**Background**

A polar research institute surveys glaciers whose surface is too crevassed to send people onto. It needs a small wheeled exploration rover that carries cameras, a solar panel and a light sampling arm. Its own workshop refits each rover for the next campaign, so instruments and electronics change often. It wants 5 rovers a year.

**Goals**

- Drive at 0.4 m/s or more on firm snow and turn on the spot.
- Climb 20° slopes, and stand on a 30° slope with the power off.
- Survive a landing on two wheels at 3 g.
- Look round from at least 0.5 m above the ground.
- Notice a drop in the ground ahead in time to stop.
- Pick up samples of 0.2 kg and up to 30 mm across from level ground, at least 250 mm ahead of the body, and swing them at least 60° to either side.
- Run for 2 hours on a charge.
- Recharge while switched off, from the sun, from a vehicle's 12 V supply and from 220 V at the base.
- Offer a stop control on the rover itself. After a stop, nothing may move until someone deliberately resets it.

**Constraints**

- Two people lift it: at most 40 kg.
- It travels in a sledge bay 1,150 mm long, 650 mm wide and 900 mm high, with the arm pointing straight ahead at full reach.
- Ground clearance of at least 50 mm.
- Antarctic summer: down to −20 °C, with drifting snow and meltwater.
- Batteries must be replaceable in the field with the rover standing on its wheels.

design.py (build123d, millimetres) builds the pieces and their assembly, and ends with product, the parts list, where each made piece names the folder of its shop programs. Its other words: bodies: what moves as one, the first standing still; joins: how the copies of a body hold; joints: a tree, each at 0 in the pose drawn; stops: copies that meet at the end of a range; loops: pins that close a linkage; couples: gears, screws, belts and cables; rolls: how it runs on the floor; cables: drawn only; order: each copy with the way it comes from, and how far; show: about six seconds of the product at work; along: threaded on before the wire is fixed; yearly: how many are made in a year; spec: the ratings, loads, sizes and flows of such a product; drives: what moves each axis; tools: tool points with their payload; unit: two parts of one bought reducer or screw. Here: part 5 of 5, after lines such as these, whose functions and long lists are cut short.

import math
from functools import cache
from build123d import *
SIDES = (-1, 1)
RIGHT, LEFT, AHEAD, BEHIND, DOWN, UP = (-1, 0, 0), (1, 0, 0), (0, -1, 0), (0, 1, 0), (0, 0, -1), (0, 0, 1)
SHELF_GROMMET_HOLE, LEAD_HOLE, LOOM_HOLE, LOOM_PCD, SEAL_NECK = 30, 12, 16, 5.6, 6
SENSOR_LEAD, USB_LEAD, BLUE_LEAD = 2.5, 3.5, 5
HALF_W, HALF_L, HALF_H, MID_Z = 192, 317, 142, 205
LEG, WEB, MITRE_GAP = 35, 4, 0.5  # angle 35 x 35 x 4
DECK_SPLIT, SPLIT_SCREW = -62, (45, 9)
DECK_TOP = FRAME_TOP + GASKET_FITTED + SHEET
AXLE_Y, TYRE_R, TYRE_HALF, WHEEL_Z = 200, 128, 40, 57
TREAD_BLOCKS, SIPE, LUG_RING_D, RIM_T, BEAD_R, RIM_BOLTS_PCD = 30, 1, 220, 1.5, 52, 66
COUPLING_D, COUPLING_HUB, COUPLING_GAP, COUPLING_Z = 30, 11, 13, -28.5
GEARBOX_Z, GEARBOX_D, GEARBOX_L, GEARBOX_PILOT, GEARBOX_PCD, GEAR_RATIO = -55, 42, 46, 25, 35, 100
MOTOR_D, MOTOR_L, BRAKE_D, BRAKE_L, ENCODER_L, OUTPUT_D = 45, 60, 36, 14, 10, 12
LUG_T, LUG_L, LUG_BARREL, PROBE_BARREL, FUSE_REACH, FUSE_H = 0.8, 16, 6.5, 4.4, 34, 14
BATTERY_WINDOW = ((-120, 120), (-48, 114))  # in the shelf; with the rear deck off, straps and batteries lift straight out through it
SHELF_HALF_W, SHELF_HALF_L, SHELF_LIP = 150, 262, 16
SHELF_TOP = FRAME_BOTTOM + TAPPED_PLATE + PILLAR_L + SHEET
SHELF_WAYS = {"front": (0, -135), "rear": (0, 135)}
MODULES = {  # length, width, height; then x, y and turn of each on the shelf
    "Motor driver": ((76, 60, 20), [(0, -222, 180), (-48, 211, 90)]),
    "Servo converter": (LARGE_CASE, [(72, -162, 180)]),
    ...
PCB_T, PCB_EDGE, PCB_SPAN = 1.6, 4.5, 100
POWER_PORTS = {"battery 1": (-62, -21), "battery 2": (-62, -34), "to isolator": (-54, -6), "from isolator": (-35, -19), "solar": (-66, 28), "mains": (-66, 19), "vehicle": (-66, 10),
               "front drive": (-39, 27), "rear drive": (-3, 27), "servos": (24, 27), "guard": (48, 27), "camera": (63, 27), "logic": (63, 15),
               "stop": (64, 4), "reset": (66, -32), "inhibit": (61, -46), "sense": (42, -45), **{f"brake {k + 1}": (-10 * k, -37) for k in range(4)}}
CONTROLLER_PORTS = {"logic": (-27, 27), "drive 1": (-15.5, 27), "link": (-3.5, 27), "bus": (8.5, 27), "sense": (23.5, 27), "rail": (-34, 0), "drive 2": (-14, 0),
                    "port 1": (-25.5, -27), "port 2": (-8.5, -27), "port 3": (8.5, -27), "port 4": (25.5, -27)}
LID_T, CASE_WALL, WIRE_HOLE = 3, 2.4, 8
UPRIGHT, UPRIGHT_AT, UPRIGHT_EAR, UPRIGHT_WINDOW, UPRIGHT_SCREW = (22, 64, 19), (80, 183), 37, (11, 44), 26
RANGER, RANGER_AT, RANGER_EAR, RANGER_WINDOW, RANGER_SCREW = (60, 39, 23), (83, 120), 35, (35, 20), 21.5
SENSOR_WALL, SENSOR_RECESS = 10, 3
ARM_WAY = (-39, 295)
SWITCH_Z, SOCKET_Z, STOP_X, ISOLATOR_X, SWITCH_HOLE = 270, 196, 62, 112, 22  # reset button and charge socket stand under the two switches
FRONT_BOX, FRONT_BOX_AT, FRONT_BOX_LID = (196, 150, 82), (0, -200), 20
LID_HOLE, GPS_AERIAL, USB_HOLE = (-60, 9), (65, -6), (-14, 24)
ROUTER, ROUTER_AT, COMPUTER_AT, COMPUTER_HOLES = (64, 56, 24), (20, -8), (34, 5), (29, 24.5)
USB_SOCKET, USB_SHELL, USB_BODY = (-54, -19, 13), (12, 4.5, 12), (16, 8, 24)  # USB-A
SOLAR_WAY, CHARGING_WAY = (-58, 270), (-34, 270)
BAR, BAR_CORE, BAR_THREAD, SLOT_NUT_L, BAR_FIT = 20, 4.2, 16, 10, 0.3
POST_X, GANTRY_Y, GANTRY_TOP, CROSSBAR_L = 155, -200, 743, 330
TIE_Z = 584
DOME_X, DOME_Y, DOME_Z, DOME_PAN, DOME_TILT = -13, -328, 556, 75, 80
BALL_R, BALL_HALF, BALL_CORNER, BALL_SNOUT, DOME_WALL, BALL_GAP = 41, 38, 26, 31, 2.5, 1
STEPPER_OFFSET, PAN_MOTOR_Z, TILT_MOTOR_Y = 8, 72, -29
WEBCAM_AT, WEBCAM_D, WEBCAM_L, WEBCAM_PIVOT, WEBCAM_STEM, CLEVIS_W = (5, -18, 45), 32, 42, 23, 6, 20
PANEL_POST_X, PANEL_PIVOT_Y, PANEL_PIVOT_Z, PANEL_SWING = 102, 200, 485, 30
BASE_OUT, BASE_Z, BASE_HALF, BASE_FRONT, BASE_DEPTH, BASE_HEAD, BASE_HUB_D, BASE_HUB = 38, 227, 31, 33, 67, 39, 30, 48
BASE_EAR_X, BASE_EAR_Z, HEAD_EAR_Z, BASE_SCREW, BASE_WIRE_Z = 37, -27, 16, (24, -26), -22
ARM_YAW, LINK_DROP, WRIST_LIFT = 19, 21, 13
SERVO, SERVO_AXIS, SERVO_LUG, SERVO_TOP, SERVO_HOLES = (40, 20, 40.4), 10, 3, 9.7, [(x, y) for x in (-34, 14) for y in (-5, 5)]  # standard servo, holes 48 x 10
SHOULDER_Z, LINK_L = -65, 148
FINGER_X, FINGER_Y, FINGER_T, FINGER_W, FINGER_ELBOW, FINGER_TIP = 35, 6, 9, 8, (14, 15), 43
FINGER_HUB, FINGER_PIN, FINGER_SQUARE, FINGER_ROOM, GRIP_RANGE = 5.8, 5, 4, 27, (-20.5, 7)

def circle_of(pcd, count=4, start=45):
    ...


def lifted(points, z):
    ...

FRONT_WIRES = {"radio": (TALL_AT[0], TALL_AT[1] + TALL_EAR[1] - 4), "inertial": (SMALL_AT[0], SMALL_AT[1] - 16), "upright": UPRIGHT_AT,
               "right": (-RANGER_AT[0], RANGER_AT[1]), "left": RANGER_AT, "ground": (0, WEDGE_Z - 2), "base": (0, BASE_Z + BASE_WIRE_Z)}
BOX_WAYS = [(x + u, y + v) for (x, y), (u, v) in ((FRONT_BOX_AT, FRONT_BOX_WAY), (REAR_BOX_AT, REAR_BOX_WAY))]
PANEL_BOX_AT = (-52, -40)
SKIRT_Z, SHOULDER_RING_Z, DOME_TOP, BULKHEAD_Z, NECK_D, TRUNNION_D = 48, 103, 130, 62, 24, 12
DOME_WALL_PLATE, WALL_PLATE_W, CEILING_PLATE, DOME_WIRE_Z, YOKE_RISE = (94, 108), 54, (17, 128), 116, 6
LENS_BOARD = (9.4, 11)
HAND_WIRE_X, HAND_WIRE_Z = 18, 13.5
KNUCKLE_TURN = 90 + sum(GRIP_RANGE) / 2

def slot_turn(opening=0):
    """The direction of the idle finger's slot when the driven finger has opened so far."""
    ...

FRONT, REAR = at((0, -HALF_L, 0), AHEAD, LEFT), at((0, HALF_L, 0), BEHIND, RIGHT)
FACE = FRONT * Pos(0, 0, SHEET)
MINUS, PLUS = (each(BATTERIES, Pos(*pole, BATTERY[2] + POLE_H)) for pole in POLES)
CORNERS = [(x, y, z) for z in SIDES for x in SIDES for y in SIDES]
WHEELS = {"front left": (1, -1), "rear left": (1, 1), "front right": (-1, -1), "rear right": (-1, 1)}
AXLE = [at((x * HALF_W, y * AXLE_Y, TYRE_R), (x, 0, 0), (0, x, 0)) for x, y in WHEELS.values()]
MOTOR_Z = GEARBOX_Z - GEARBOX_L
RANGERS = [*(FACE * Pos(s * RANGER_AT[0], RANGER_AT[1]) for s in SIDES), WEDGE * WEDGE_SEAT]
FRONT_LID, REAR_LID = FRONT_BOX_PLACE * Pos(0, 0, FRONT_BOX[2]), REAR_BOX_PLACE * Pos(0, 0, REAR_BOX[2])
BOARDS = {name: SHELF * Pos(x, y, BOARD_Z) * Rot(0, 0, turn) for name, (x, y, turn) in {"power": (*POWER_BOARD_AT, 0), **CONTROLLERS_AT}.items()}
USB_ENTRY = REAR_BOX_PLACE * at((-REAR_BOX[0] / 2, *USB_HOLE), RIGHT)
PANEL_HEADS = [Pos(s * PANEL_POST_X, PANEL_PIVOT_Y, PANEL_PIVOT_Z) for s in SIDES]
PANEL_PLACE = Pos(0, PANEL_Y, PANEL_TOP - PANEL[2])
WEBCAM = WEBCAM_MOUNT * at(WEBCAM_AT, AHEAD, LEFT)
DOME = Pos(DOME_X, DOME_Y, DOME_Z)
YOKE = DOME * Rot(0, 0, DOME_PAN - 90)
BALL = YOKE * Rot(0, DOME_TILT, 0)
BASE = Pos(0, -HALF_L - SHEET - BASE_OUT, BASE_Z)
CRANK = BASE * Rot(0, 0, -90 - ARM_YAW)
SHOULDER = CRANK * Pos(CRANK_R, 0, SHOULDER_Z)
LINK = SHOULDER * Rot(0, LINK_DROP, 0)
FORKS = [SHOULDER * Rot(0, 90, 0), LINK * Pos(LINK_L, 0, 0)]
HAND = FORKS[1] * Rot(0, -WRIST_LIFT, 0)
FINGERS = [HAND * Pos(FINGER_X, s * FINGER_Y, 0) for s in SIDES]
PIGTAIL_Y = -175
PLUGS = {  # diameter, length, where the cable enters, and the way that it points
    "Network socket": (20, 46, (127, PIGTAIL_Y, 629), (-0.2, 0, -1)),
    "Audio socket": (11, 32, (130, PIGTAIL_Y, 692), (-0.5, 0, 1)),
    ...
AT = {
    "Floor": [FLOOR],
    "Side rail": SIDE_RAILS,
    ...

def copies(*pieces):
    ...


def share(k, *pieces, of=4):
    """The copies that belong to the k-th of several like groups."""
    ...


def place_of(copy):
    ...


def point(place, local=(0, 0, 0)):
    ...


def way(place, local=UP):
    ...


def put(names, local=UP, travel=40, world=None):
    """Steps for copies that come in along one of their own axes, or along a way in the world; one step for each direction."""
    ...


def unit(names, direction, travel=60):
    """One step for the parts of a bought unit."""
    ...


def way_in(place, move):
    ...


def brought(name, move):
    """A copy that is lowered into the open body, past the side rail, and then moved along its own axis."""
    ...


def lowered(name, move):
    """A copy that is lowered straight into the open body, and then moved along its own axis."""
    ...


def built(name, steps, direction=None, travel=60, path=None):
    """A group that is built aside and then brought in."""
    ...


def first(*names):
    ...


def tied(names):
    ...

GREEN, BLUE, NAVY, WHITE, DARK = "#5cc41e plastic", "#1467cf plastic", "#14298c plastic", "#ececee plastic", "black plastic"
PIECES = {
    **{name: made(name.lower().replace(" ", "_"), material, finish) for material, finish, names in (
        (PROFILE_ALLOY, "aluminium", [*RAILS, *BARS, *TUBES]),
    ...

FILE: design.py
BODIES = {
    "frame": [],
    **{f"{name} wheel": share(k, "Wheel shaft", "Axle bearing inner ring", "Shaft clip", "Hub key", "Coupling key", "Shaft coupling", "Coupling spider", "Motor coupling", "Coupling screw",
                              "Gearbox output", "Hub", "End washer", "Hub screw", "Rim", "Tyre", "Inner tube", "Tyre spike", "Rim bolt") for k, name in enumerate(WHEELS)},
    **{f"{name} rotor": share(k, "Motor rotor") for k, name in enumerate(WHEELS)},
    "crank": [*copies("Dog screw", "Base spindle", "Spindle sleeve", "Crank", "Crank screw", "Post tube"), "Servo horn-1", "Arm bearing inner ring-1", "Arm bearing inner ring-2", "Tube screw-1", "Tube screw-2",
              "Fork-1", "Fork tie-1", "Servo-2", *share(1, "Servo screw", of=3), "Arm bearing outer ring-3"],
    "link": [*copies("Arm link", "Link tube"), "Servo horn-2", "Arm bearing inner ring-3", *share(0, "Horn screw", "Pivot insert", "Pivot bush", "Pivot screw", of=2), *copies("Tube screw")[2:],
             "Fork-2", "Fork tie-2", "Servo-3", *share(2, "Servo screw", of=3), "Arm bearing outer ring-4"],
    "hand": [*copies("Hand", "Grip servo", "Palm plate", "Palm screw", "Finger screw"), "Servo horn-3", "Arm bearing inner ring-4", *share(1, "Horn screw", "Pivot insert", "Pivot bush", "Pivot screw", of=2)],
    "driven finger": [*copies("Driven finger", "Grip horn"), "Finger pad-1"],
    "idle finger": ["Idle finger-1", "Finger pad-2"],
    "yoke": copies("Dome yoke", "Dome stepper shaft"),
    "ball": [*copies("Dome ball", "Dome face", "Dome lamps", "Dome lens"), "Dome stepper-2"],
    "panel": copies("Panel tongue", "Tongue screw", "Panel strap", "Panel strap screw", "Panel frame", "Panel laminate"),
}

FRONT_NUTS = [name for name in copies("Deck nut") if place_of(name).position.Y < DECK_SPLIT]
REAR_NUTS = [name for name in copies("Deck nut") if name not in FRONT_NUTS]
TRAY_PADS, STRAP_PADS = copies("Battery pad")[:4], {strap: share(k + 2, "Battery pad") for k, strap in enumerate(copies("Battery strap"))}


def seat_of(spacer):
    """The rail or beam on which a deck spacer is stuck."""
    x, y, _ = place_of(spacer).position
    if abs(x) > HALF_W - LEG:
        return f"Side rail-{3 + (x > 0)}"
    if abs(y) > HALF_L - LEG:
        return f"End rail-{3 + (y > 0)}"
    return "Rear beam-1" if y > 0 else "Deck beam-1"


JOINS = [
    *([insert, f"Corner block-{k + 1}", "press"] for k in range(8) for insert in share(k, "Block insert", of=8)),
    *([insert, "Sensor wedge-1", "press"] for insert in copies("Wedge insert")),
    ["Pivot insert-1", "Arm link-1", "press"], ["Pivot insert-2", "Hand-1", "press"],
    *([nut, "Front deck-1" if nut in FRONT_NUTS else "Rear deck-1", "press"] for nut in copies("Deck nut")),
    *([name, sheet, "press"] for sheet, pieces in (("Shelf-1", ["Standoff", "Module nut"]), ("Floor-1", ["Strap stud"]), ("Rear deck-1", ["Vent nut"]), ("Rear plate-1", ["Service nut"]))
      for name in copies(*pieces)),
    *([dowel, f"Axle plate-{k + 1}", "press"] for k in range(4) for dowel in share(k, "Dowel")),
    *([ring, f"Wheel shaft-{k + 1}", "press"] for k in range(4) for ring in share(k, "Axle bearing inner ring")),
    *([f"Shaft seal-{k + 1}", f"Axle housing-{k + 1}", "press"] for k in range(4)),
    *([spike, f"Tyre-{k + 1}", "press"] for k in range(4) for spike in share(k, "Tyre spike")),
    *([f"Arm bearing outer ring-{k + 1}", seat, "press"] for k, seat in enumerate(["Base head-1", "Base head-1", "Fork-1", "Fork-2"])),
    ["Radio receiver-1", "Radio housing-1", "glue"], ["Inertial sensor-1", "Inertial housing-1", "glue"],
    ["Finger pad-1", "Driven finger-1", "glue"], ["Finger pad-2", "Idle finger-1", "glue"], ["Inlet cap-1", "Charge socket-1", "press"], ["USB plug-1", "Computer-1", "press"],
    *([name, "Service lid-1", "glue"] for name in copies("Service gasket", "Service spacer")),
    ["Deck gasket-1", "Deck beam-1", "glue"], *([spacer, seat_of(spacer), "glue"] for spacer in copies("Deck spacer")),
    ["Front lid seal-1", "Front box lid-1", "glue"], ["Rear lid seal-1", "Rear box lid-1", "glue"],
    *([bush, "Backing plate-1", "press"] for bush in copies("Wire bush")), ["Box bush-1", "Front box-1", "press"], ["Box bush-2", "Rear box-1", "press"],
    *([pad, "Battery tray-1", "glue"] for pad in TRAY_PADS), *([pad, strap, "glue"] for strap, pads in STRAP_PADS.items() for pad in pads),
    ["Battery lining-1", "Battery tray-1", "glue"], ["Charging plug-1", "Rear deck-1", "rests"],
    ["Post tie-1", "Gantry post-1", "tie"], ["Fork tie-1", "Fork-1", "tie"], ["Fork tie-2", "Fork-2", "tie"],
]


def hinge(name, parent, child, place, axis, limits=None, **more):
    return {"name": name, "type": "hinge", "on": parent, "moves": child, "at": point(place), "axis": way(place, axis), **({"range": limits} if limits else {}), **more}


# The radio housing ends the arm's swing to the right. The webcam is aimed once and clamped in its clevis, and is listed as fixed
BASE_RANGE, SHOULDER_RANGE, WRIST_RANGE, PAN_RANGE, TILT_RANGE = (-74, 80), (-28, 92), (-60, 60), (-175, 175), (0, 120)  # from straight ahead and level

JOINTS = [
    *(hinge(f"{name} wheel", "frame", f"{name} wheel", axle * Pos(0, 0, WHEEL_Z), (0, 0, x)) for axle, (name, (x, _)) in zip(AXLE, WHEELS.items())),
    *(hinge(f"{name} rotor", "frame", f"{name} rotor", axle * Pos(0, 0, MOTOR_Z), (0, 0, x)) for axle, (name, (x, _)) in zip(AXLE, WHEELS.items())),
    hinge("arm base", "frame", "crank", BASE * Pos(0, 0, BASE_HEAD), UP, [a + ARM_YAW for a in BASE_RANGE]),
    hinge("shoulder", "crank", "link", SHOULDER, BEHIND, [a - LINK_DROP for a in SHOULDER_RANGE]),
    hinge("wrist", "link", "hand", HAND, BEHIND, [a + WRIST_LIFT for a in WRIST_RANGE]),
    hinge("gripper", "hand", "driven finger", FINGERS[0], DOWN, list(GRIP_RANGE)),
    hinge("idle finger", "hand", "idle finger", FINGERS[1], DOWN, [round(slot_turn() - slot_turn(opening), 1) for opening in GRIP_RANGE[::-1]]),
    hinge("camera pan", "frame", "yoke", DOME * Pos(0, 0, BULKHEAD_Z), UP, [a - DOME_PAN for a in PAN_RANGE]),
    hinge("camera tilt", "yoke", "ball", BALL, BEHIND, [a - DOME_TILT for a in TILT_RANGE]),
    hinge("panel tilt", "frame", "panel", PANEL_HEADS[0], LEFT, [-PANEL_SWING, PANEL_SWING], holds_by=["Panel head-1", "Panel tongue-1"]),
]


def block_steps(k):
    block, (x, y, z) = f"Corner block-{k + 1}", CORNERS[k]
    return built(f"corner {k + 1}", first(block) + put(share(k, "Block insert", of=8), travel=10), UP if z < 0 else (-x, -y, 0), 60)


def drive_steps(k):
    """One axle, built on the bench and bolted on; then its motor."""
    out, back = way(AXLE[k]), way(AXLE[k], DOWN)
    part = lambda *pieces: share(k, *pieces)
    inner, outer = zip(part("Axle bearing inner ring"), part("Axle bearing outer ring"))
    shaft = [*first(*part("Wheel shaft")), *unit(list(outer), back), *put(part("Bearing spacer"), DOWN, 60), *unit(list(inner), back), *put(part("Shaft clip"), RIGHT)]
    axle = [*first(*part("Axle housing")), *built(f"shaft {k + 1}", shaft, back, 90), *put(part("Shaft seal"))]
    motor = [*first(*part("Motor bracket")), *unit(part("Gearbox", "Gearbox output", "Motor stator", "Motor rotor", "Wheel brake", "Wheel encoder"), back), *put(part("Gearbox screw")),
             *put(part("Motor coupling")), *put(part("Coupling screw")[1:]), *put(part("Coupling spider"))]
    return [*built(f"axle {k + 1}", axle, out), *put(part("Flange screw")), *(brought(name, move) for name, move in zip(part("Coupling key", "Shaft coupling", "Coupling screw"), (5, 30, 30))),
            *built(f"motor {k + 1}", motor, path=way_in(AXLE[k], -COUPLING_GAP)), *(brought(name, 20) for name in part("Motor bracket screw"))]


def wheel_steps(k):
    part = lambda *pieces: share(k, *pieces)
    return [*put(part("Hub key"), travel=10), *put(part("Hub")), *put(part("End washer")), *put(part("Hub screw")), *unit(part("Rim", "Tyre", "Inner tube", "Tyre spike"), way(AXLE[k]), 100), *put(part("Rim bolt"))]


def sensor_steps(k, housing, sensor):
    return built(f"sensor {k + 1}", first(housing) + put([sensor], DOWN) + put(share(k, "Sensor screw")), way(place_of(housing)))


def hinge_steps(k):
    """The servo, bearing and bush of a fork whose tongue is in place."""
    side, part = way(FORKS[k], BEHIND), lambda *pieces: share(k, *pieces, of=2)
    return [*unit([f"Servo-{k + 2}", f"Servo horn-{k + 2}"], way(FORKS[k], AHEAD), 30), *put(share(k + 1, "Servo screw", of=3), travel=45), *put(part("Horn screw")),
            *unit([f"Arm bearing outer ring-{k + 3}", f"Arm bearing inner ring-{k + 3}"], side, 20), *put(part("Pivot bush")), *put(part("Pivot screw")), *tied(part("Fork tie"))]


def battery_steps(k):
    """A battery gets its fuse and leads on the bench, and is lowered through the open rear deck."""
    part = lambda *pieces: share(k, *pieces, of=2)
    return built(f"battery {k + 1}", first(*part("Battery")) + put(part("Battery fuse", "Battery lug")) + put(part("Battery probe")) + put(part("Terminal screw")), UP, 2 * HALF_H)


def finger_steps(piece, k):
    return built(f"finger {k}", first(f"{piece}-1") + put([f"Finger pad-{k}"], travel=10), way(HAND, DOWN), 40)


def low(names):
    return [name for name in names if place_of(name).position.Z < MID_Z]


def high(names):
    return [name for name in names if name not in low(names)]


BRACKETS, EAR_NAMES = copies("Navy edge bracket", "Blue edge bracket"), copies("Ear screw")
DOME_PARTS = copies("Dome bracket", "Dome housing", "Dome board", "Dome yoke", "Dome ball", "Dome face", "Dome lamps", "Dome lens", "Dome stepper", "Dome stepper shaft", "Antenna")

ORDER = [
    # The frame and the side walls
    *first("Floor-1"), *put("Strap stud", DOWN), *put(low(copies("Side rail")), world=UP), *put(low(copies("End rail")), world=UP), *put("Floor beam"), *put("Floor screw"),
    *(step for k in range(4) for step in block_steps(k)), *put("Corner post", (0, -1, -1)), *(step for k in range(4, 8) for step in block_steps(k)),
    *put(high(copies("Side rail")), world=UP), *put(high(copies("End rail")), world=UP),
    *put(copies("Navy corner cap", "Blue corner cap"), (-1, -1, -1)), *put("Cap screw"),
    *(step for k in range(4) for step in built(f"axle plate {k + 1}", first(f"Axle plate-{k + 1}") + put(share(k, "Dowel"), travel=15), way(AXLE[k], DOWN), 40)),
    *put("Rib"), *put("Side plate"), *put(copies("Side screw", "Axle plate screw", "Black side screw")), *(lowered(name, 45) for name in copies("Axle plate nut")),
    *put(low(BRACKETS), (0, -1, -1)), *put(low(copies("Edge bracket screw"))), *put(copies("Cable clip")[:2]), *put("Clip screw"),
    # The drives
    *(step for k in range(4) for step in drive_steps(k)),
    # The end walls and what they carry
    *put("Backing plate", DOWN, 20), *put("Wire bush", travel=30), *put("Front plate"), *built("rear plate", first("Rear plate-1") + put("Service nut"), BEHIND),
    *put(copies("End screw", "Black end screw")), *put("Loom grommet"),
    *put("Switch guard"), *put(copies("Stop button", "Isolator", "Reset button", "Charge socket"), travel=60), *put("Switch nut", travel=50), *put("Inlet cap"),
    *put(copies("Radio housing", "Inertial housing")), *put(copies("Radio receiver", "Inertial sensor")), *put(copies("Radio lid", "Inertial lid")), *put(copies("Radio lid screw", "Inertial lid screw")),
    *built("wedge", first("Sensor wedge-1") + put("Wedge insert"), AHEAD),
    *(step for k in range(2) for step in sensor_steps(k, f"Ranger housing-{k + 1}", f"Range finder-{k + 1}")), *sensor_steps(3, "Upright housing-1", "Infrared sensor-1"),
    *put(EAR_NAMES[:-4]), *sensor_steps(2, "Ranger housing-3", "Range finder-3"), *put("Wedge screw"),
    # The battery tray and the shelf
    *built("tray", [*first("Battery tray-1"), *put("Battery lining"), *put(TRAY_PADS, travel=10)], UP, 2 * HALF_H),
    *put("Shelf pillar"), *put("Pillar screw"),
    *built("shelf", [*first("Shelf-1"), *put("Standoff", DOWN), *put("Module nut"), *put("Shelf grommet"), *put(copies("Power board", "Controller board", *MODULES)), *put(copies("Board screw", "Module screw"))], UP, 180),
    *put("Shelf screw"),
    # The deck; the batteries go in before its rear half
    *put(copies("Deck beam", "Rear beam")), *put(high(BRACKETS), (0, -1, -1)), *put(high(copies("Edge bracket screw"))), *put("Deck gasket"), *put("Deck spacer"),
    *built("front deck", first("Front deck-1") + put(FRONT_NUTS), UP), *battery_steps(0), *battery_steps(1),
    *(step for strap, pads in STRAP_PADS.items() for step in built(strap.lower(), first(strap) + put(pads, travel=10), UP, 2 * HALF_H)), *put("Strap nut", travel=2 * HALF_H),
    *built("rear deck", first("Rear deck-1") + put(REAR_NUTS + copies("Vent nut")) + put(["Lead gland-1", "Lead grommet-1"]) + put("Lead gland nut"), UP),
    *put(copies("Deck screw", "Beam screw")), *put("Vent gasket"), *put("Vent membrane"), *put("Vent cover"), *put("Vent screw"),
    *put(copies("Front box", "Rear box")), *put(copies("Router carrier", "Computer carrier"), travel=100), *put("Box screw", travel=100), *put("Box bush", travel=100),
    *put(copies("GPS receiver", "Terminal block") + copies("Cable clip")[2:], world=UP, travel=60), *put("Box wall screw"),
    *put(copies("Router", "Computer"), travel=90), *put(copies("Router screw", "Computer screw"), travel=90), lowered("USB plug-1", USB_SHELL[2] + 1), *put("USB grommet", travel=20),
    *built("front lid", first("Front box lid-1") + put("Front lid seal", DOWN) + put(["Lead grommet-2", "GPS aerial-1"]) + put("Aerial nut"), UP),
    *built("rear lid", first("Rear box lid-1") + put("Rear lid seal", DOWN), UP), *put("Box lid screw"),
    # Gantry, cameras and panel
    *put(copies("Gantry foot", "Panel foot")), *put("Foot screw"), *put(copies("Gantry post", "Panel post"), travel=80), *put("Post nut", world=UP, travel=360), *put("Post screw"),
    *put("Crossbar", world=UP), *put(["Bar washer-1"]), *put("Crossbar screw"), *put("Webcam mount"), *put("Webcam mount screw"),
    *unit(copies("Webcam", "Focus ring"), UP), *put("Webcam screw"), *put("Webcam nut"),
    *put(["Crossbar nut-1"], world=RIGHT, travel=140), *put(["Crossbar nut-2"], world=LEFT, travel=140), *put("Camera arm"), *put("Camera arm nut", world=AHEAD, travel=90),
    *put("Bar corner", (1, 1, 0)), *put("Bar corner screw", travel=12), *put("Camera bar", world=AHEAD), *put(copies("Bar washer")[1:]), *put("Camera bar screw"),
    *unit(DOME_PARTS, AHEAD, 160), *put("Camera washer"), *put("Camera bolt", travel=45), *put("Camera nut", travel=10), *tied(["Post tie-1"]),
    *(step for name in PLUGS for step in (put(name, DOWN, 30) if name == "Camera plug" else put(name, world=UP if name == "Charging plug" else BEHIND, travel=80))),
    *put("Head nut", world=UP), *put("Panel head"), *put("Head top screw", travel=60), *put("Head screw"),
    *built("panel", [*first("Panel frame-1", "Panel laminate-1"), *put("Panel strap", DOWN), *put("Panel strap screw"), *put("Panel tongue", DOWN), *put("Tongue screw")], UP),
    *put("Panel washer"), *put("Panel bolt", travel=50), *put("Panel nut"),
    # The arm, from the base outward
    *built("arm base", [*first("Base housing-1"), *unit(["Servo-1", "Servo horn-1"], UP), *put(share(0, "Servo screw", of=3)), *put("Dog screw"), *put("Base spindle"),
                        *built("base head", [*first("Base head-1"), *unit(["Arm bearing outer ring-1", "Arm bearing inner ring-1"], DOWN)], UP, 75),
                        *put("Spindle sleeve", travel=45), *unit(["Arm bearing outer ring-2", "Arm bearing inner ring-2"], UP), *put("Base screw")], AHEAD),
    *put(EAR_NAMES[-4:]), *put("Crank"), *put("Crank screw"),
    *built("post", [*first("Fork-1"), *put("Post tube"), *put(["Tube screw-2"])], DOWN, 40), *put(["Tube screw-1"]),
    *built("link", [*first("Arm link-1"), *put(["Pivot insert-1"]), *put("Link tube"), *put(["Tube screw-3"]), *put(["Fork-2"], LEFT), *put(["Tube screw-4", "Tube screw-5"])], way(LINK, LEFT)),
    *hinge_steps(0),
    *built("hand", [*first("Hand-1"), *put(["Pivot insert-2"]), *unit(copies("Grip servo", "Grip horn"), way(HAND, DOWN)), *finger_steps("Driven finger", 1), *finger_steps("Idle finger", 2),
                    *put("Palm plate", DOWN), *put(copies("Palm screw", "Finger screw"))], way(HAND, LEFT)),
    *hinge_steps(1),
    # The wheels; then, with the batteries plugged in, the service lid
    *(step for k in range(4) for step in wheel_steps(k)),
    *built("service lid", first("Service lid-1") + put("Service gasket") + put("Service spacer", DOWN), BEHIND), *put("Service screw"),
]

# ---------------------------------------------------------------- Wiring

RED_WIRE, BLACK_WIRE, BLUE_WIRE, WHITE_WIRE, GREY_WIRE, ORANGE_WIRE = "#b3161b plastic", "black rubber", "#2f6fc4 plastic", WHITE, "#9b958c plastic", "#e8731c plastic"
BEND, HANGING = 4, 40  # bend radius in diameters: in the harness, and at most where a lead hangs free
UNDER_SHELF = SHELF_TOP - 30
LANE_X, SLACK = BATTERY_WINDOW[0][1] + 6, 110  # leads pass beside the batteries' way out; those of the rear deck have a loop that lets it be lifted and unplugged


def cable(d, finish, *stations, bend=BEND):
    """A lead from corner to corner, rounded at each; a station is a point on the frame, or (body, point)."""
    bodies, points = zip(*[(s[0], Vector(s[1])) if isinstance(s[0], str) else ("frame", Vector(s)) for s in stations])
    legs = [b - a for a, b in zip(points, points[1:])]
    ways = [leg.normalized() for leg in legs]
    turns = [0, *(math.tan(math.radians(a.get_angle(b)) / 2) for a, b in zip(ways, ways[1:])), 0]
    through = [(bodies[0], points[0], ways[0])]
    for k in range(1, len(legs)):
        before, after = ways[k - 1], ways[k]
        if turns[k] < 0.001:
            through.append((bodies[k], points[k], after))
            continue
        radius = min(bend * d, *(legs[j].length / (turns[j] + turns[j + 1]) for j in (k - 1, k)))
        crown = points[k] + (after - before).normalized() * radius * (math.hypot(1, turns[k]) - 1)
        through += [(bodies[k], points[k] - before * radius * turns[k], before), (bodies[k], crown, (before + after).normalized()), (bodies[k], points[k] + after * radius * turns[k], after)]
    through.append((bodies[-1], points[-1], ways[-1]))
    kept = [stop for stop, ahead in zip(through, through[1:]) if (ahead[1] - stop[1]).length > 0.5] + through[-1:]
    return {"d": d, "finish": finish, "through": [[body, [round(v, 2) for v in p], [round(v, 4) for v in w]] for body, p, w in kept]}


def up(terminal, z):
    """A terminal and the corner above it; read backward, the lead comes down on it."""
    return [tuple(terminal), (terminal[0], terminal[1], z)]


def down(terminal, z):
    return up(terminal, z)[::-1]


def hop(d, finish, start, end, z, *by):
    """From one upright terminal to another at the height z, by way of further corners."""
    return cable(d, finish, *up(start, z), *lifted(by, z), *down(end, z))


def port(board, name, shift=0):
    u, v = (POWER_PORTS if board == "power" else CONTROLLER_PORTS)[name]
    return point(BOARDS[board], (u + shift, v, PCB_T))


def strip(module, station, copy=0):
    """A screw terminal of a module."""
    _, width, height = ROUTER if module == "Router" else MODULES[module][0]
    return point(AT[module][copy], (station, 6 - width / 2, height))


def shaft(centre, offset, z0, z1):
    """The two corners of an upright run through a hole in the shelf or the deck."""
    return [(centre[0] + offset[0], centre[1] + offset[1], z) for z in (z0, z1)]


def rear(local, reach):
    """A terminal behind the rear plate, and the corner ahead of it."""
    x, y, z = point(REAR, local)
    return [(x, y, z), (x, y - reach, z)]


def lane(side, number=0):
    """The corners of a run along the shelf's edge, from the rear to the front."""
    front, back = BATTERY_WINDOW[1]
    return [(side * (LANE_X + 5 * number), y) for y in (back + 6, front - 6)]


def service_loop(start, z):
    """Slack under the rear deck, from the corner under a lead's hole."""
    return [(start[0] + SLACK, start[1] + v, z) for v in (0, -34)]


def lug_end(name, k, barrel):
    """The mouth of a ring lug's barrel, and the corner in line with it."""
    return [point(AT[name][k], (u, 0, barrel / 2 + 0.2)) for u in (LUG_L, 2 * LUG_L)]


def battery_leads(k):
    """Both leads of one battery, to its own plug."""
    z, plug, (lug, foot) = 268 + 8 * k, f"battery {k + 1}", lug_end("Battery lug", k, LUG_BARREL)
    return [hop(4.5, RED_WIRE, point(PLUS[k], (-FUSE_REACH, 0, FUSE_H)), port("power", plug, 3.6), z), cable(4.5, BLACK_WIRE, lug, *up(foot, z), *down(port("power", plug, -3.6), z))]


def brake_lead(k):
    """The rear brakes' leads go down through the shelf; the front ones' run along the walls, through the saddles."""
    (side, end), start, z = list(WHEELS.values())[k], port("power", f"brake {k + 1}"), 284 + 4 * k
    x, y = side * (HALF_W + MOTOR_Z - MOTOR_L - BRAKE_L / 2), end * (AXLE_Y - BRAKE_D / 2)
    if end > 0:
        run = [*shaft(SHELF_WAYS["rear"], (side * 8, 6), z, UNDER_SHELF - 24), (x, 148, TYRE_R)]
    else:
        eye, wall = point(AT["Cable clip"][(side + 1) // 2], (0, -10, 5)), side * (SHELF_HALF_W + 20)
        run = [(wall, 140, z), (wall, 140, eye[2]), (wall, eye[1] + 44, eye[2]), *((eye[0], eye[1] + v, eye[2]) for v in (18, -18)), (wall, eye[1] - 44, eye[2]), (wall, -140, eye[2]), (x, -140, TYRE_R)]
    return cable(3, BLACK_WIRE, *up(start, z), *run, (x, y, TYRE_R))


def wheel_leads(k):
    """Both motor leads, the encoder lead and the brake lead of one wheel."""
    side, end = list(WHEELS.values())[k]
    way_at, station = SHELF_WAYS["front" if end < 0 else "rear"], lambda x: strip("Motor driver", side * end * x, (end + 1) // 2)
    x, y = side * (HALF_W + MOTOR_Z - MOTOR_L - 4.5), end * (AXLE_Y - 2.4)
    leads = [cable(2.8, finish, *up(station(u), 254), *shaft(way_at, (side * a, end * b), 254, UNDER_SHELF if v > 0 else TYRE_R + v), (x, end * 160, TYRE_R + v), (x, y, TYRE_R + v))
             for finish, u, a, b, v in ((RED_WIRE, 32, 9, 0, 20.5), (BLACK_WIRE, 25, 2, 7, -20.5))]
    plug = point(AT["Wheel encoder"][k], (19, 6, -ENCODER_L / 2))
    return [*leads, cable(2.5, GREY_WIRE, *up(station(17), 260), *shaft(way_at, (side * 4, -end * 7), 260, UNDER_SHELF - 14), *down(plug, UNDER_SHELF - 14)), brake_lead(k)]


def front_lead(start, name, y, z, end):
    """From a sensor through the front plate, up behind it and over to a controller."""
    x, height = FRONT_WIRES[name]
    return cable(SENSOR_LEAD, GREY_WIRE, *start, (x, y, height), (x, y, z), *down(end, z))


def probe_lead(k, end):
    """From the temperature probe on a battery's minus terminal to a charger."""
    lug, foot = lug_end("Battery probe", k, PROBE_BARREL)
    return cable(2, GREY_WIRE, lug, *up(foot, 252), *down(end, 252))


def seen_from(body, place, *points):
    return [(body, point(place, p)) for p in points]


def plug_ends(name, shift=0):
    """The tail and the mouth of a plug, each with a corner in line with it."""
    length = PLUGS[name][1]
    return [point(AT[name][0], (0, 0, z)) for z in (-14, 0)], [point(AT[name][0], (shift, 0, z)) for z in (length + 14, length)]


def terminal(way_number):
    x, y, z = point(AT["Terminal block"][0], (7 * way_number - 17.5, 0, -13))
    return x, y, z


def front_of(name, depth):
    return point(FACE, (*FRONT_WIRES[name], depth))


(FRONT_WAY, REAR_WAY), HIGH = BOX_WAYS, 325
LID_WAY = point(FRONT_LID, (*LID_HOLE, FRONT_BOX_LID))
LOOM_END, PIGTAIL_END, SOLAR_SPLIT = ("crank", point(CRANK, (94, 25, 38))), (146, PIGTAIL_Y, 674), (44, 162, 488)
USB_WAY = point(USB_ENTRY)
GPS_TOP, GPS_FOOT = (point(AT["GPS receiver"][0], (0, v, -5)) for v in (20, -13))
CLIP_EYE, SIDE_EYE = (point(place, (0, -10, 5)) for place in AT["Cable clip"][2:])
POST_SLOT_Y = GANTRY_Y + BAR / 2 - 2.5

# Supply rails
#   12 V pack     two 12 Ah AGM blocks, each with a slow 30 A fuse on its plus terminal, 6 mm2 leads and its own XT60 plug; they meet on the power board
#   charging      solar controller, 12 V step-up charger and the socket of the outside 220 V charger, 3 A each, through a 10 A fuse onto the pack,
#                 ahead of the isolator: the rover charges while it is off, and no charger can then feed a load
#   12 V bus      behind the isolator, 10 mm2 leads; 41 A at most: drives 34, servos 4, logic and camera 3
#   12 V drives   one 30 A relay, 20 A fuse, XT60 plug and pair of 2.5 mm2 wires for each axle; 17 A at the drivers' limit
#   6 V servos    8 A converter behind the rear relay and a 5 A fuse, so that the stop button cuts it too
#   12 V logic    7.5 A fuse, then the battery guard, which sheds every load before the pack is flat
#   5 V logic     5 A converter on the 12 V logic: three controllers, their sensors, computer and USB camera
#   12 V camera   regulating converter behind the rear relay and a 3 A fuse, so that the stop button cuts it too: terminal block in the front box, router 0.25 A, dome camera 1 A;
#                 the sensor controller switches it off for parking
#   12 V run      from the 12 V logic through the stop button and a self-holding relay, which only the reset button pulls in and a plug in the
#                 charge socket drops; it feeds both relay coils and the four brakes, 1.2 A
# Drivers and inputs
#   wheel motors  one channel each of the front and rear drivers, limited to 8.5 A for 15 N m, two 1.5 mm2 wires
#   wheel brakes  0.25 A each, two cores; released only while the run rail is live and the navigation controller turns their transistor on.
#                 Without current each holds 10 N m at its wheel, where a 30 degree slope asks 6
#   encoders      the drivers' encoder inputs, four cores each; the drivers hang on the navigation controller's drive ports
#   arm servos    the arm controller's ports, three cores: shoulder on 1, wrist on 2 and base on 4, 2.5 A each, behind self-resetting fuses that hold 2 A;
#                 the gripper on 3, behind one that holds 0.75 A
#   range sensors ports 1 to 4 of the sensor controller, four cores each
#   radio, inertial sensor, GPS  ports 1 to 3 of the navigation controller; the computer on its link port, at 3.3 V
#   stop state    the navigation controller's sense port, five cores: battery voltage, run rail, both relays' contacts, brake release.
#                 When the run rail falls, wheels and arm lose their commands; the brakes stay on if a contact hasn't opened
#   battery temperature probes  the solar and the step-up charger
#   dome steppers, lens and lamps  the dome's own board, by a harness through the pan neck and the tilt trunnion
# Leads are single wires where they are red, or black beside a red one; the others are sheathed and carry both poles, and are drawn to one terminal
CABLES = [
    # Batteries, isolator and buttons
    *(lead for k in range(2) for lead in battery_leads(k)),
    *(cable(5.8, RED_WIRE, *rear((ISOLATOR_X + u, SWITCH_Z, -40), reach), *down(port("power", name), SWITCH_Z - drop))
      for u, reach, drop, name in ((-5.5, 26, 0, "to isolator"), (5.5, 44, -12, "from isolator"))),
    *(cable(1.8, finish, *rear((STOP_X - u, SWITCH_Z, -36), 20), (-20, 232 + u, 300), *down(port("power", "stop", u / 3), 300)) for finish, u in ((RED_WIRE, -4), (BLACK_WIRE, 4))),
    cable(3, GREY_WIRE, *rear((STOP_X, SOCKET_Z, -28), 14), (-STOP_X, 275, 248), (-20, 226, 262), *down(port("power", "reset"), 262)),
    # Drives
    *(hop(3.6, finish, port("power", "front drive", 3.6 * s), strip("Motor driver", 7 + 3 * s, 0), 258 + 2 * s, *lane(1, s + 1), (LANE_X, -196)) for finish, s in ((RED_WIRE, 1), (BLACK_WIRE, -1))),
    *(hop(3.6, finish, port("power", "rear drive", 3.6 * s), strip("Motor driver", 7 + 3 * s, 1), 254 + 2 * s, (20, 218 + 3 * s)) for finish, s in ((RED_WIRE, 1), (BLACK_WIRE, -1))),
    *(lead for k in range(4) for lead in wheel_leads(k)),
    hop(2.5, GREY_WIRE, port("navigation", "drive 2"), strip("Motor driver", -7, 0), 281),
    hop(2.5, GREY_WIRE, port("navigation", "drive 1"), strip("Motor driver", -7, 1), 290, *lane(-1)[::-1]),
    # Converters and controllers
    hop(5, BLACK_WIRE, port("power", "guard"), strip("Battery guard", 0), 252),
    hop(5, BLACK_WIRE, port("power", "servos"), strip("Servo converter", -24), 272, *lane(1, 1)),
    hop(5, BLACK_WIRE, strip("Servo converter", 20), port("arm", "rail"), 292),
    hop(4, BLACK_WIRE, port("power", "logic"), strip("Logic converter", -17), 266, *lane(1, 2)),
    hop(4, BLACK_WIRE, port("power", "camera"), strip("Camera converter", -17), 250, *lane(1, 3)),
    hop(2.5, GREY_WIRE, port("sensors", "drive 1"), strip("Camera converter", 0), 278),
    hop(3, BLACK_WIRE, strip("Logic converter", -8), port("sensors", "logic"), 262),
    hop(3, BLACK_WIRE, strip("Logic converter", 8), port("arm", "logic"), 300),
    hop(3, BLACK_WIRE, strip("Logic converter", 16), port("navigation", "logic"), 264),
    hop(3.5, GREY_WIRE, port("power", "sense"), port("navigation", "sense"), 284, *lane(1)),
    hop(2.5, GREY_WIRE, port("navigation", "bus"), port("arm", "bus"), 252),
    hop(2.5, GREY_WIRE, port("navigation", "port 4"), port("sensors", "link"), 286),
    # Charging
    hop(4, BLACK_WIRE, strip("Solar charger", 0), port("power", "solar"), 292),
    hop(4, BLACK_WIRE, strip("Vehicle charger", 20), port("power", "vehicle"), 298),
    cable(4, BLACK_WIRE, *rear((ISOLATOR_X - 3, SOCKET_Z, -20), 16), (3 - ISOLATOR_X, 281, 238), (-40, 268, 252), *down(port("power", "mains"), 262)),
    cable(2.5, GREY_WIRE, *rear((ISOLATOR_X + 3, SOCKET_Z, -20), 26), (-3 - ISOLATOR_X, 271, 248), (-20, 190, 248), *down(port("power", "inhibit"), 256)),
    probe_lead(0, strip("Solar charger", -24)),
    probe_lead(1, strip("Vehicle charger", 0)),
    cable(5, BLACK_WIRE, *seen_from("panel", PANEL_PLACE, (PANEL_BOX_AT[0], PANEL_BOX_AT[1] - 10, 0.5), (PANEL_BOX_AT[0], PANEL_BOX_AT[1] - 10, -12)), SOLAR_SPLIT),
    *(cable(3, finish, SOLAR_SPLIT, (24 + 2 * shift, 215, 482), *plug_ends("Solar plug", shift)[1], bend=HANGING) for finish, shift in ((RED_WIRE, 2), (BLACK_WIRE, -2))),
    cable(BLUE_LEAD, BLUE_WIRE, *plug_ends("Solar plug")[0][::-1], *shaft(SOLAR_WAY, (0, 0), 395, 314), *service_loop(SOLAR_WAY, 314), *down(strip("Solar charger", 24), 314)),
    cable(4, BLACK_WIRE, plug_ends("Charging plug")[0][1], (70, 250, DECK_TOP + 6), (35, 240, 364), (0, 256, 388), *shaft(CHARGING_WAY, (0, 0), 388, 322), *service_loop(CHARGING_WAY, 322),
          *down(strip("Vehicle charger", -20), 322)),
    # Sensors
    front_lead([front_of("right", RANGER[2] - SENSOR_WALL - 4)], "right", -296, 262, port("sensors", "port 1")),
    front_lead([point(RANGERS[2], (0, 0, RANGER[2] - SENSOR_WALL - 4)), front_of("ground", 6)], "ground", -284, 256, port("sensors", "port 2")),
    front_lead([front_of("left", RANGER[2] - SENSOR_WALL - 4)], "left", -272, 250, port("sensors", "port 3")),
    front_lead([front_of("upright", UPRIGHT[2] - SENSOR_WALL - 4)], "upright", -296, 256, port("sensors", "port 4")),
    front_lead([point(AT["Radio receiver"][0], (0, -23, 8)), front_of("radio", CASE_WALL + 8)], "radio", -296, 310, port("navigation", "port 1")),
    front_lead([point(AT["Inertial sensor"][0], (0, -12, 6)), front_of("inertial", CASE_WALL + 6)], "inertial", -290, 304, port("navigation", "port 2")),
    # Deck boxes
    cable(4, BLACK_WIRE, *up(strip("Camera converter", 17), HIGH - 8), *shaft(FRONT_WAY, (-4, -3), HIGH - 8, terminal(2)[2]), (terminal(2)[0] + 14, *terminal(2)[1:]), terminal(2)),
    cable(3.5, BLACK_WIRE, terminal(4), (-30, *terminal(4)[1:]), *down(strip("Router", -22), terminal(4)[2])),
    cable(2.5, GREY_WIRE, *up(GPS_FOOT, DECK_TOP + 16), *shaft(FRONT_WAY, (4, -3), DECK_TOP + 16, HIGH), *down(port("navigation", "port 3"), HIGH)),
    cable(2.5, BLACK_WIRE, *up(GPS_TOP, GPS_TOP[2] + 12), (-24, GPS_TOP[1], GPS_TOP[2] + 12), (-8, *CLIP_EYE[1:]), (60, *CLIP_EYE[1:]),
          *((SIDE_EYE[0], SIDE_EYE[1] + v, SIDE_EYE[2]) for v in (-40, 22)), (40, SIDE_EYE[1] + 30, 405), *down(point(AT["GPS aerial"][0], (0, 0, -9)), 415)),
    cable(3.5, BLACK_WIRE, *up(strip("Logic converter", 0), HIGH - 14), *service_loop(REAR_WAY, HIGH - 14)[::-1], *shaft(REAR_WAY, (0, -4), HIGH - 14, 392), *down(point(AT["Computer"][0], (-20, 24.5, 10)), 392)),
    cable(2.5, GREY_WIRE, *up(port("navigation", "link"), HIGH + 5), *service_loop(REAR_WAY, HIGH + 5)[::-1], *shaft(REAR_WAY, (0, 4), HIGH + 5, 384), *down(point(AT["Computer"][0], (5, 24.5, 10)), 384)),
    cable(USB_LEAD, BLACK_WIRE, *(point(WEBCAM, (0, 0, -WEBCAM_L / 2 - z)) for z in (0, 20)), (-POST_X, -172, 690), (-POST_X, POST_SLOT_Y, TIE_Z + 30), (-POST_X, POST_SLOT_Y, TIE_Z - 9), (-POST_X, -179, 560),
          (-119, -179, 540), (-94, -179, 505), (-104, -149, 450), (-106, -128, 416), (-108, -8, 406), (-112, -10, 382), (-114, -66, 402), (-116, -104, 440), (-119, -120, 420), (-122, -66, 400),
          (-126, -72, 422), (-128, -122, 426), (-130, -126, 400), (-134, -72, 402), (-140, -38, 372), (-140, *USB_WAY[1:]), (USB_WAY[0] - 20, *USB_WAY[1:]),
          point(AT["USB plug"][0], (0, 0, USB_BODY[2])), bend=HANGING),
    # Dome camera
    cable(BLUE_LEAD, BLUE_WIRE, terminal(1), *((x, y, 414) for x, y in ((-30, terminal(1)[1]), (30, -200), (30, -150), (LID_WAY[0], -150), LID_WAY[:2])),  # its loop lets the lid be laid aside
          (*LID_WAY[:2], LID_WAY[2] + 14), (-35, -183, 515), (0, -176, 552), plug_ends("Camera plug")[0][1], bend=HANGING),
    cable(4.5, WHITE_WIRE, *(point(DOME, p) for p in ((3, 10, 94 + PCB_T), (3, 10, DOME_WIRE_Z), (3, PIGTAIL_Y - DOME_Y, DOME_WIRE_Z))), (26, PIGTAIL_Y, 684), (48, PIGTAIL_Y, 728),
          (76, PIGTAIL_Y, 752), (104, PIGTAIL_Y, 748), (125, PIGTAIL_Y, 735), (158, PIGTAIL_Y, 735), (160, PIGTAIL_Y, 682), PIGTAIL_END, bend=HANGING),
    cable(3, WHITE_WIRE, PIGTAIL_END, *plug_ends("Audio socket")[0], bend=HANGING),
    cable(3.5, WHITE_WIRE, PIGTAIL_END, (136, PIGTAIL_Y, 668), *plug_ends("Network socket")[0], bend=HANGING),
    cable(3.5, WHITE_WIRE, PIGTAIL_END, (133, PIGTAIL_Y, 668), *plug_ends("Camera socket")[0], bend=HANGING),
    cable(1.6, GREY_WIRE, *(point(DOME, p) for p in ((-22.5, 7, 80), (-22.5, 16, 80), (-22.5, 16, 94)))),
    cable(1.5, GREY_WIRE, *(point(DOME, p) for p in ((24, -10, 94), (24, -10, 76), (26, 24, 70))), *seen_from("yoke", YOKE, (0, 24, 69.5), (0, 6.5, 69.5), (0, 6.5, 50), (0, 43.5, 50), (0, 43.5, 0)),
          *seen_from("ball", BALL, (0, 12, 0), (LENS_BOARD[0], 12, 0))),

    cable(1.6, GREY_WIRE, *seen_from("ball", BALL, (LENS_BOARD[0], 0, 0), (-23.5, 0, 0), (-23.5, TILT_MOTOR_Y + 17, 0))),
    cable(1.6, GREY_WIRE, *seen_from("ball", BALL, (LENS_BOARD[1], 16, 0), (BALL_SNOUT - 5, 16, 0))),
    # Arm
    front_lead([point(BASE, (0, SERVO[0] - SERVO_AXIS, BASE_WIRE_Z))], "base", -300, 268, port("arm", "port 4")),
    *(cable(SENSOR_LEAD, GREY_WIRE, *up(port("arm", f"port {k}"), ARM_WAY[1] + v), *(point(AT["Loom grommet"][0], (u, v, z)) for z in (-50, SEAL_NECK + 2)))
      for k, (u, v) in enumerate(circle_of(LOOM_PCD, 3), 1)),
    cable(8, "#2a2a2c fabric", *(point(AT["Loom grommet"][0], (0, 0, z)) for z in (SEAL_NECK + 2, 24)), *seen_from("crank", CRANK, (24, -10, 92), (62, 8, 92), (84, 27, 78)), LOOM_END, bend=HANGING),
    cable(2.5, ORANGE_WIRE, LOOM_END, *seen_from("crank", CRANK, (110, 14, 22), (116, -4, 10), (112, -27, 0), (92, -34, -12), (90, -34, SHOULDER_Z + SERVO[0] - SERVO_AXIS)), bend=HANGING),
    cable(3, BLUE_WIRE, LOOM_END, *seen_from("crank", CRANK, (107, 14, 34), (107, -16, 24), (76, -32, 0), (72, -32, -50), (72, -34, -96)),
          *seen_from("link", LINK, (45, -36, -26), (95, -47, 0), (LINK_L + SERVO_AXIS - SERVO[0], -47, 0)), bend=HANGING),
    cable(1.6, GREY_WIRE, LOOM_END, *seen_from("crank", CRANK, (114, 14, 20), (118, 8, -24)), *seen_from("link", LINK, (44, 18, 32), (66, 28, 4), (68, 24, -32), (96, 6, -21)),
          *seen_from("link", FORKS[1], (-24, 5, -21), (-24, 0, -5), (-38, -4, -5), (-38, 0, 11)), *seen_from("hand", HAND, (-18, 0, HAND_WIRE_Z), (HAND_WIRE_X, 0, HAND_WIRE_Z)), bend=HANGING),
]

product = {
    "name": "Glacier exploration rover",
    "yearly": 5,
    "pieces": PIECES,
    "bodies": BODIES,
    "joins": JOINS,
    "joints": JOINTS,
    "stops": [{"joint": "panel tilt", "at": s * PANEL_SWING, "between": ["Panel tongue-1", "Panel head-1"]} for s in SIDES],
    "couples": [
        *({"follows": f"{name} rotor", "drive": f"{name} wheel", "ratio": GEAR_RATIO, "between": share(k, "Motor rotor", "Gearbox output"), "unit": True} for k, name in enumerate(WHEELS)),
    ],
    "loops": [{"between": ["idle finger", "driven finger"], "type": "slot", "at": point(FINGERS[0] * Rot(0, 0, KNUCKLE_TURN), (FINGER_Y, 0, -FINGER_T / 2)), "axis": way(HAND),
               "along": way(HAND * Rot(0, 0, slot_turn()), LEFT)}],
    "drives": [
        *({"joint": f"{name} wheel", "by": share(k, "Motor stator", "Motor rotor"), "rated": 7.9, "peak": 15, "speed": 210, "brake": True} for k, name in enumerate(WHEELS)),
        *({"joint": name, "by": [f"Servo-{k + 1}", f"Servo horn-{k + 1}"], "rated": 1.5, "peak": 3.1, "speed": 60} for k, name in enumerate(("arm base", "shoulder", "wrist"))),
        {"joint": "gripper", "by": ["Grip servo-1", "Grip horn-1"], "rated": 0.28, "peak": 0.38, "speed": 30},
        *({"joint": name, "by": [f"Dome stepper-{k + 1}", f"Dome stepper shaft-{k + 1}"], "rated": 0.03, "peak": 0.035, "speed": speed} for k, (name, speed) in enumerate((("camera pan", 40), ("camera tilt", 30)))),
    ],
    "tools": [{"on": "Hand-1", "at": point(HAND, (FINGER_X + FINGER_TIP - 8, 0, -FINGER_T / 2)), "payload_kg": 0.2}],
    "rolls": {"along": list(AHEAD), "wheels": [[f"{name} wheel", f"Tyre-{k + 1}"] for k, name in enumerate(WHEELS)]},
    "cables": CABLES,
    "order": ORDER,
    "show": [
        {"move": {"roll": 450, "camera tilt": -55, "camera pan": -75, "shoulder": -35, "gripper": 4}, "seconds": 1.9},
        {"move": {"arm base": 19, "shoulder": 14, "wrist": 25, "camera tilt": -25}, "seconds": 1.1},
        {"move": {"gripper": -16}, "seconds": 0.7},
        {"move": {"shoulder": -45, "wrist": -15, "arm base": 75, "camera pan": -30, "camera tilt": -55}, "seconds": 1.2},
        {"move": {"roll": 150, "arm base": -20, "camera pan": -90, "camera tilt": -75}, "seconds": 1.6},
    ],
    # The loads are a 3 g landing on two wheels, and the drives' peak torques
    "spec": {"grams": 33000, "volts": 12, "watts": 70, "run_hours": 2,
             "loads": [{"on": "Rim-1", "newtons": 550, "way": list(UP), "at": point(AXLE[0], (0, -BEAD_R, WHEEL_Z))},
                       *({"joint": joint, "newton_metres": peak} for joint, peak in (("front left wheel", 15), ("arm base", 3.1), ("shoulder", 3.1), ("gripper", 0.38)))]},
}
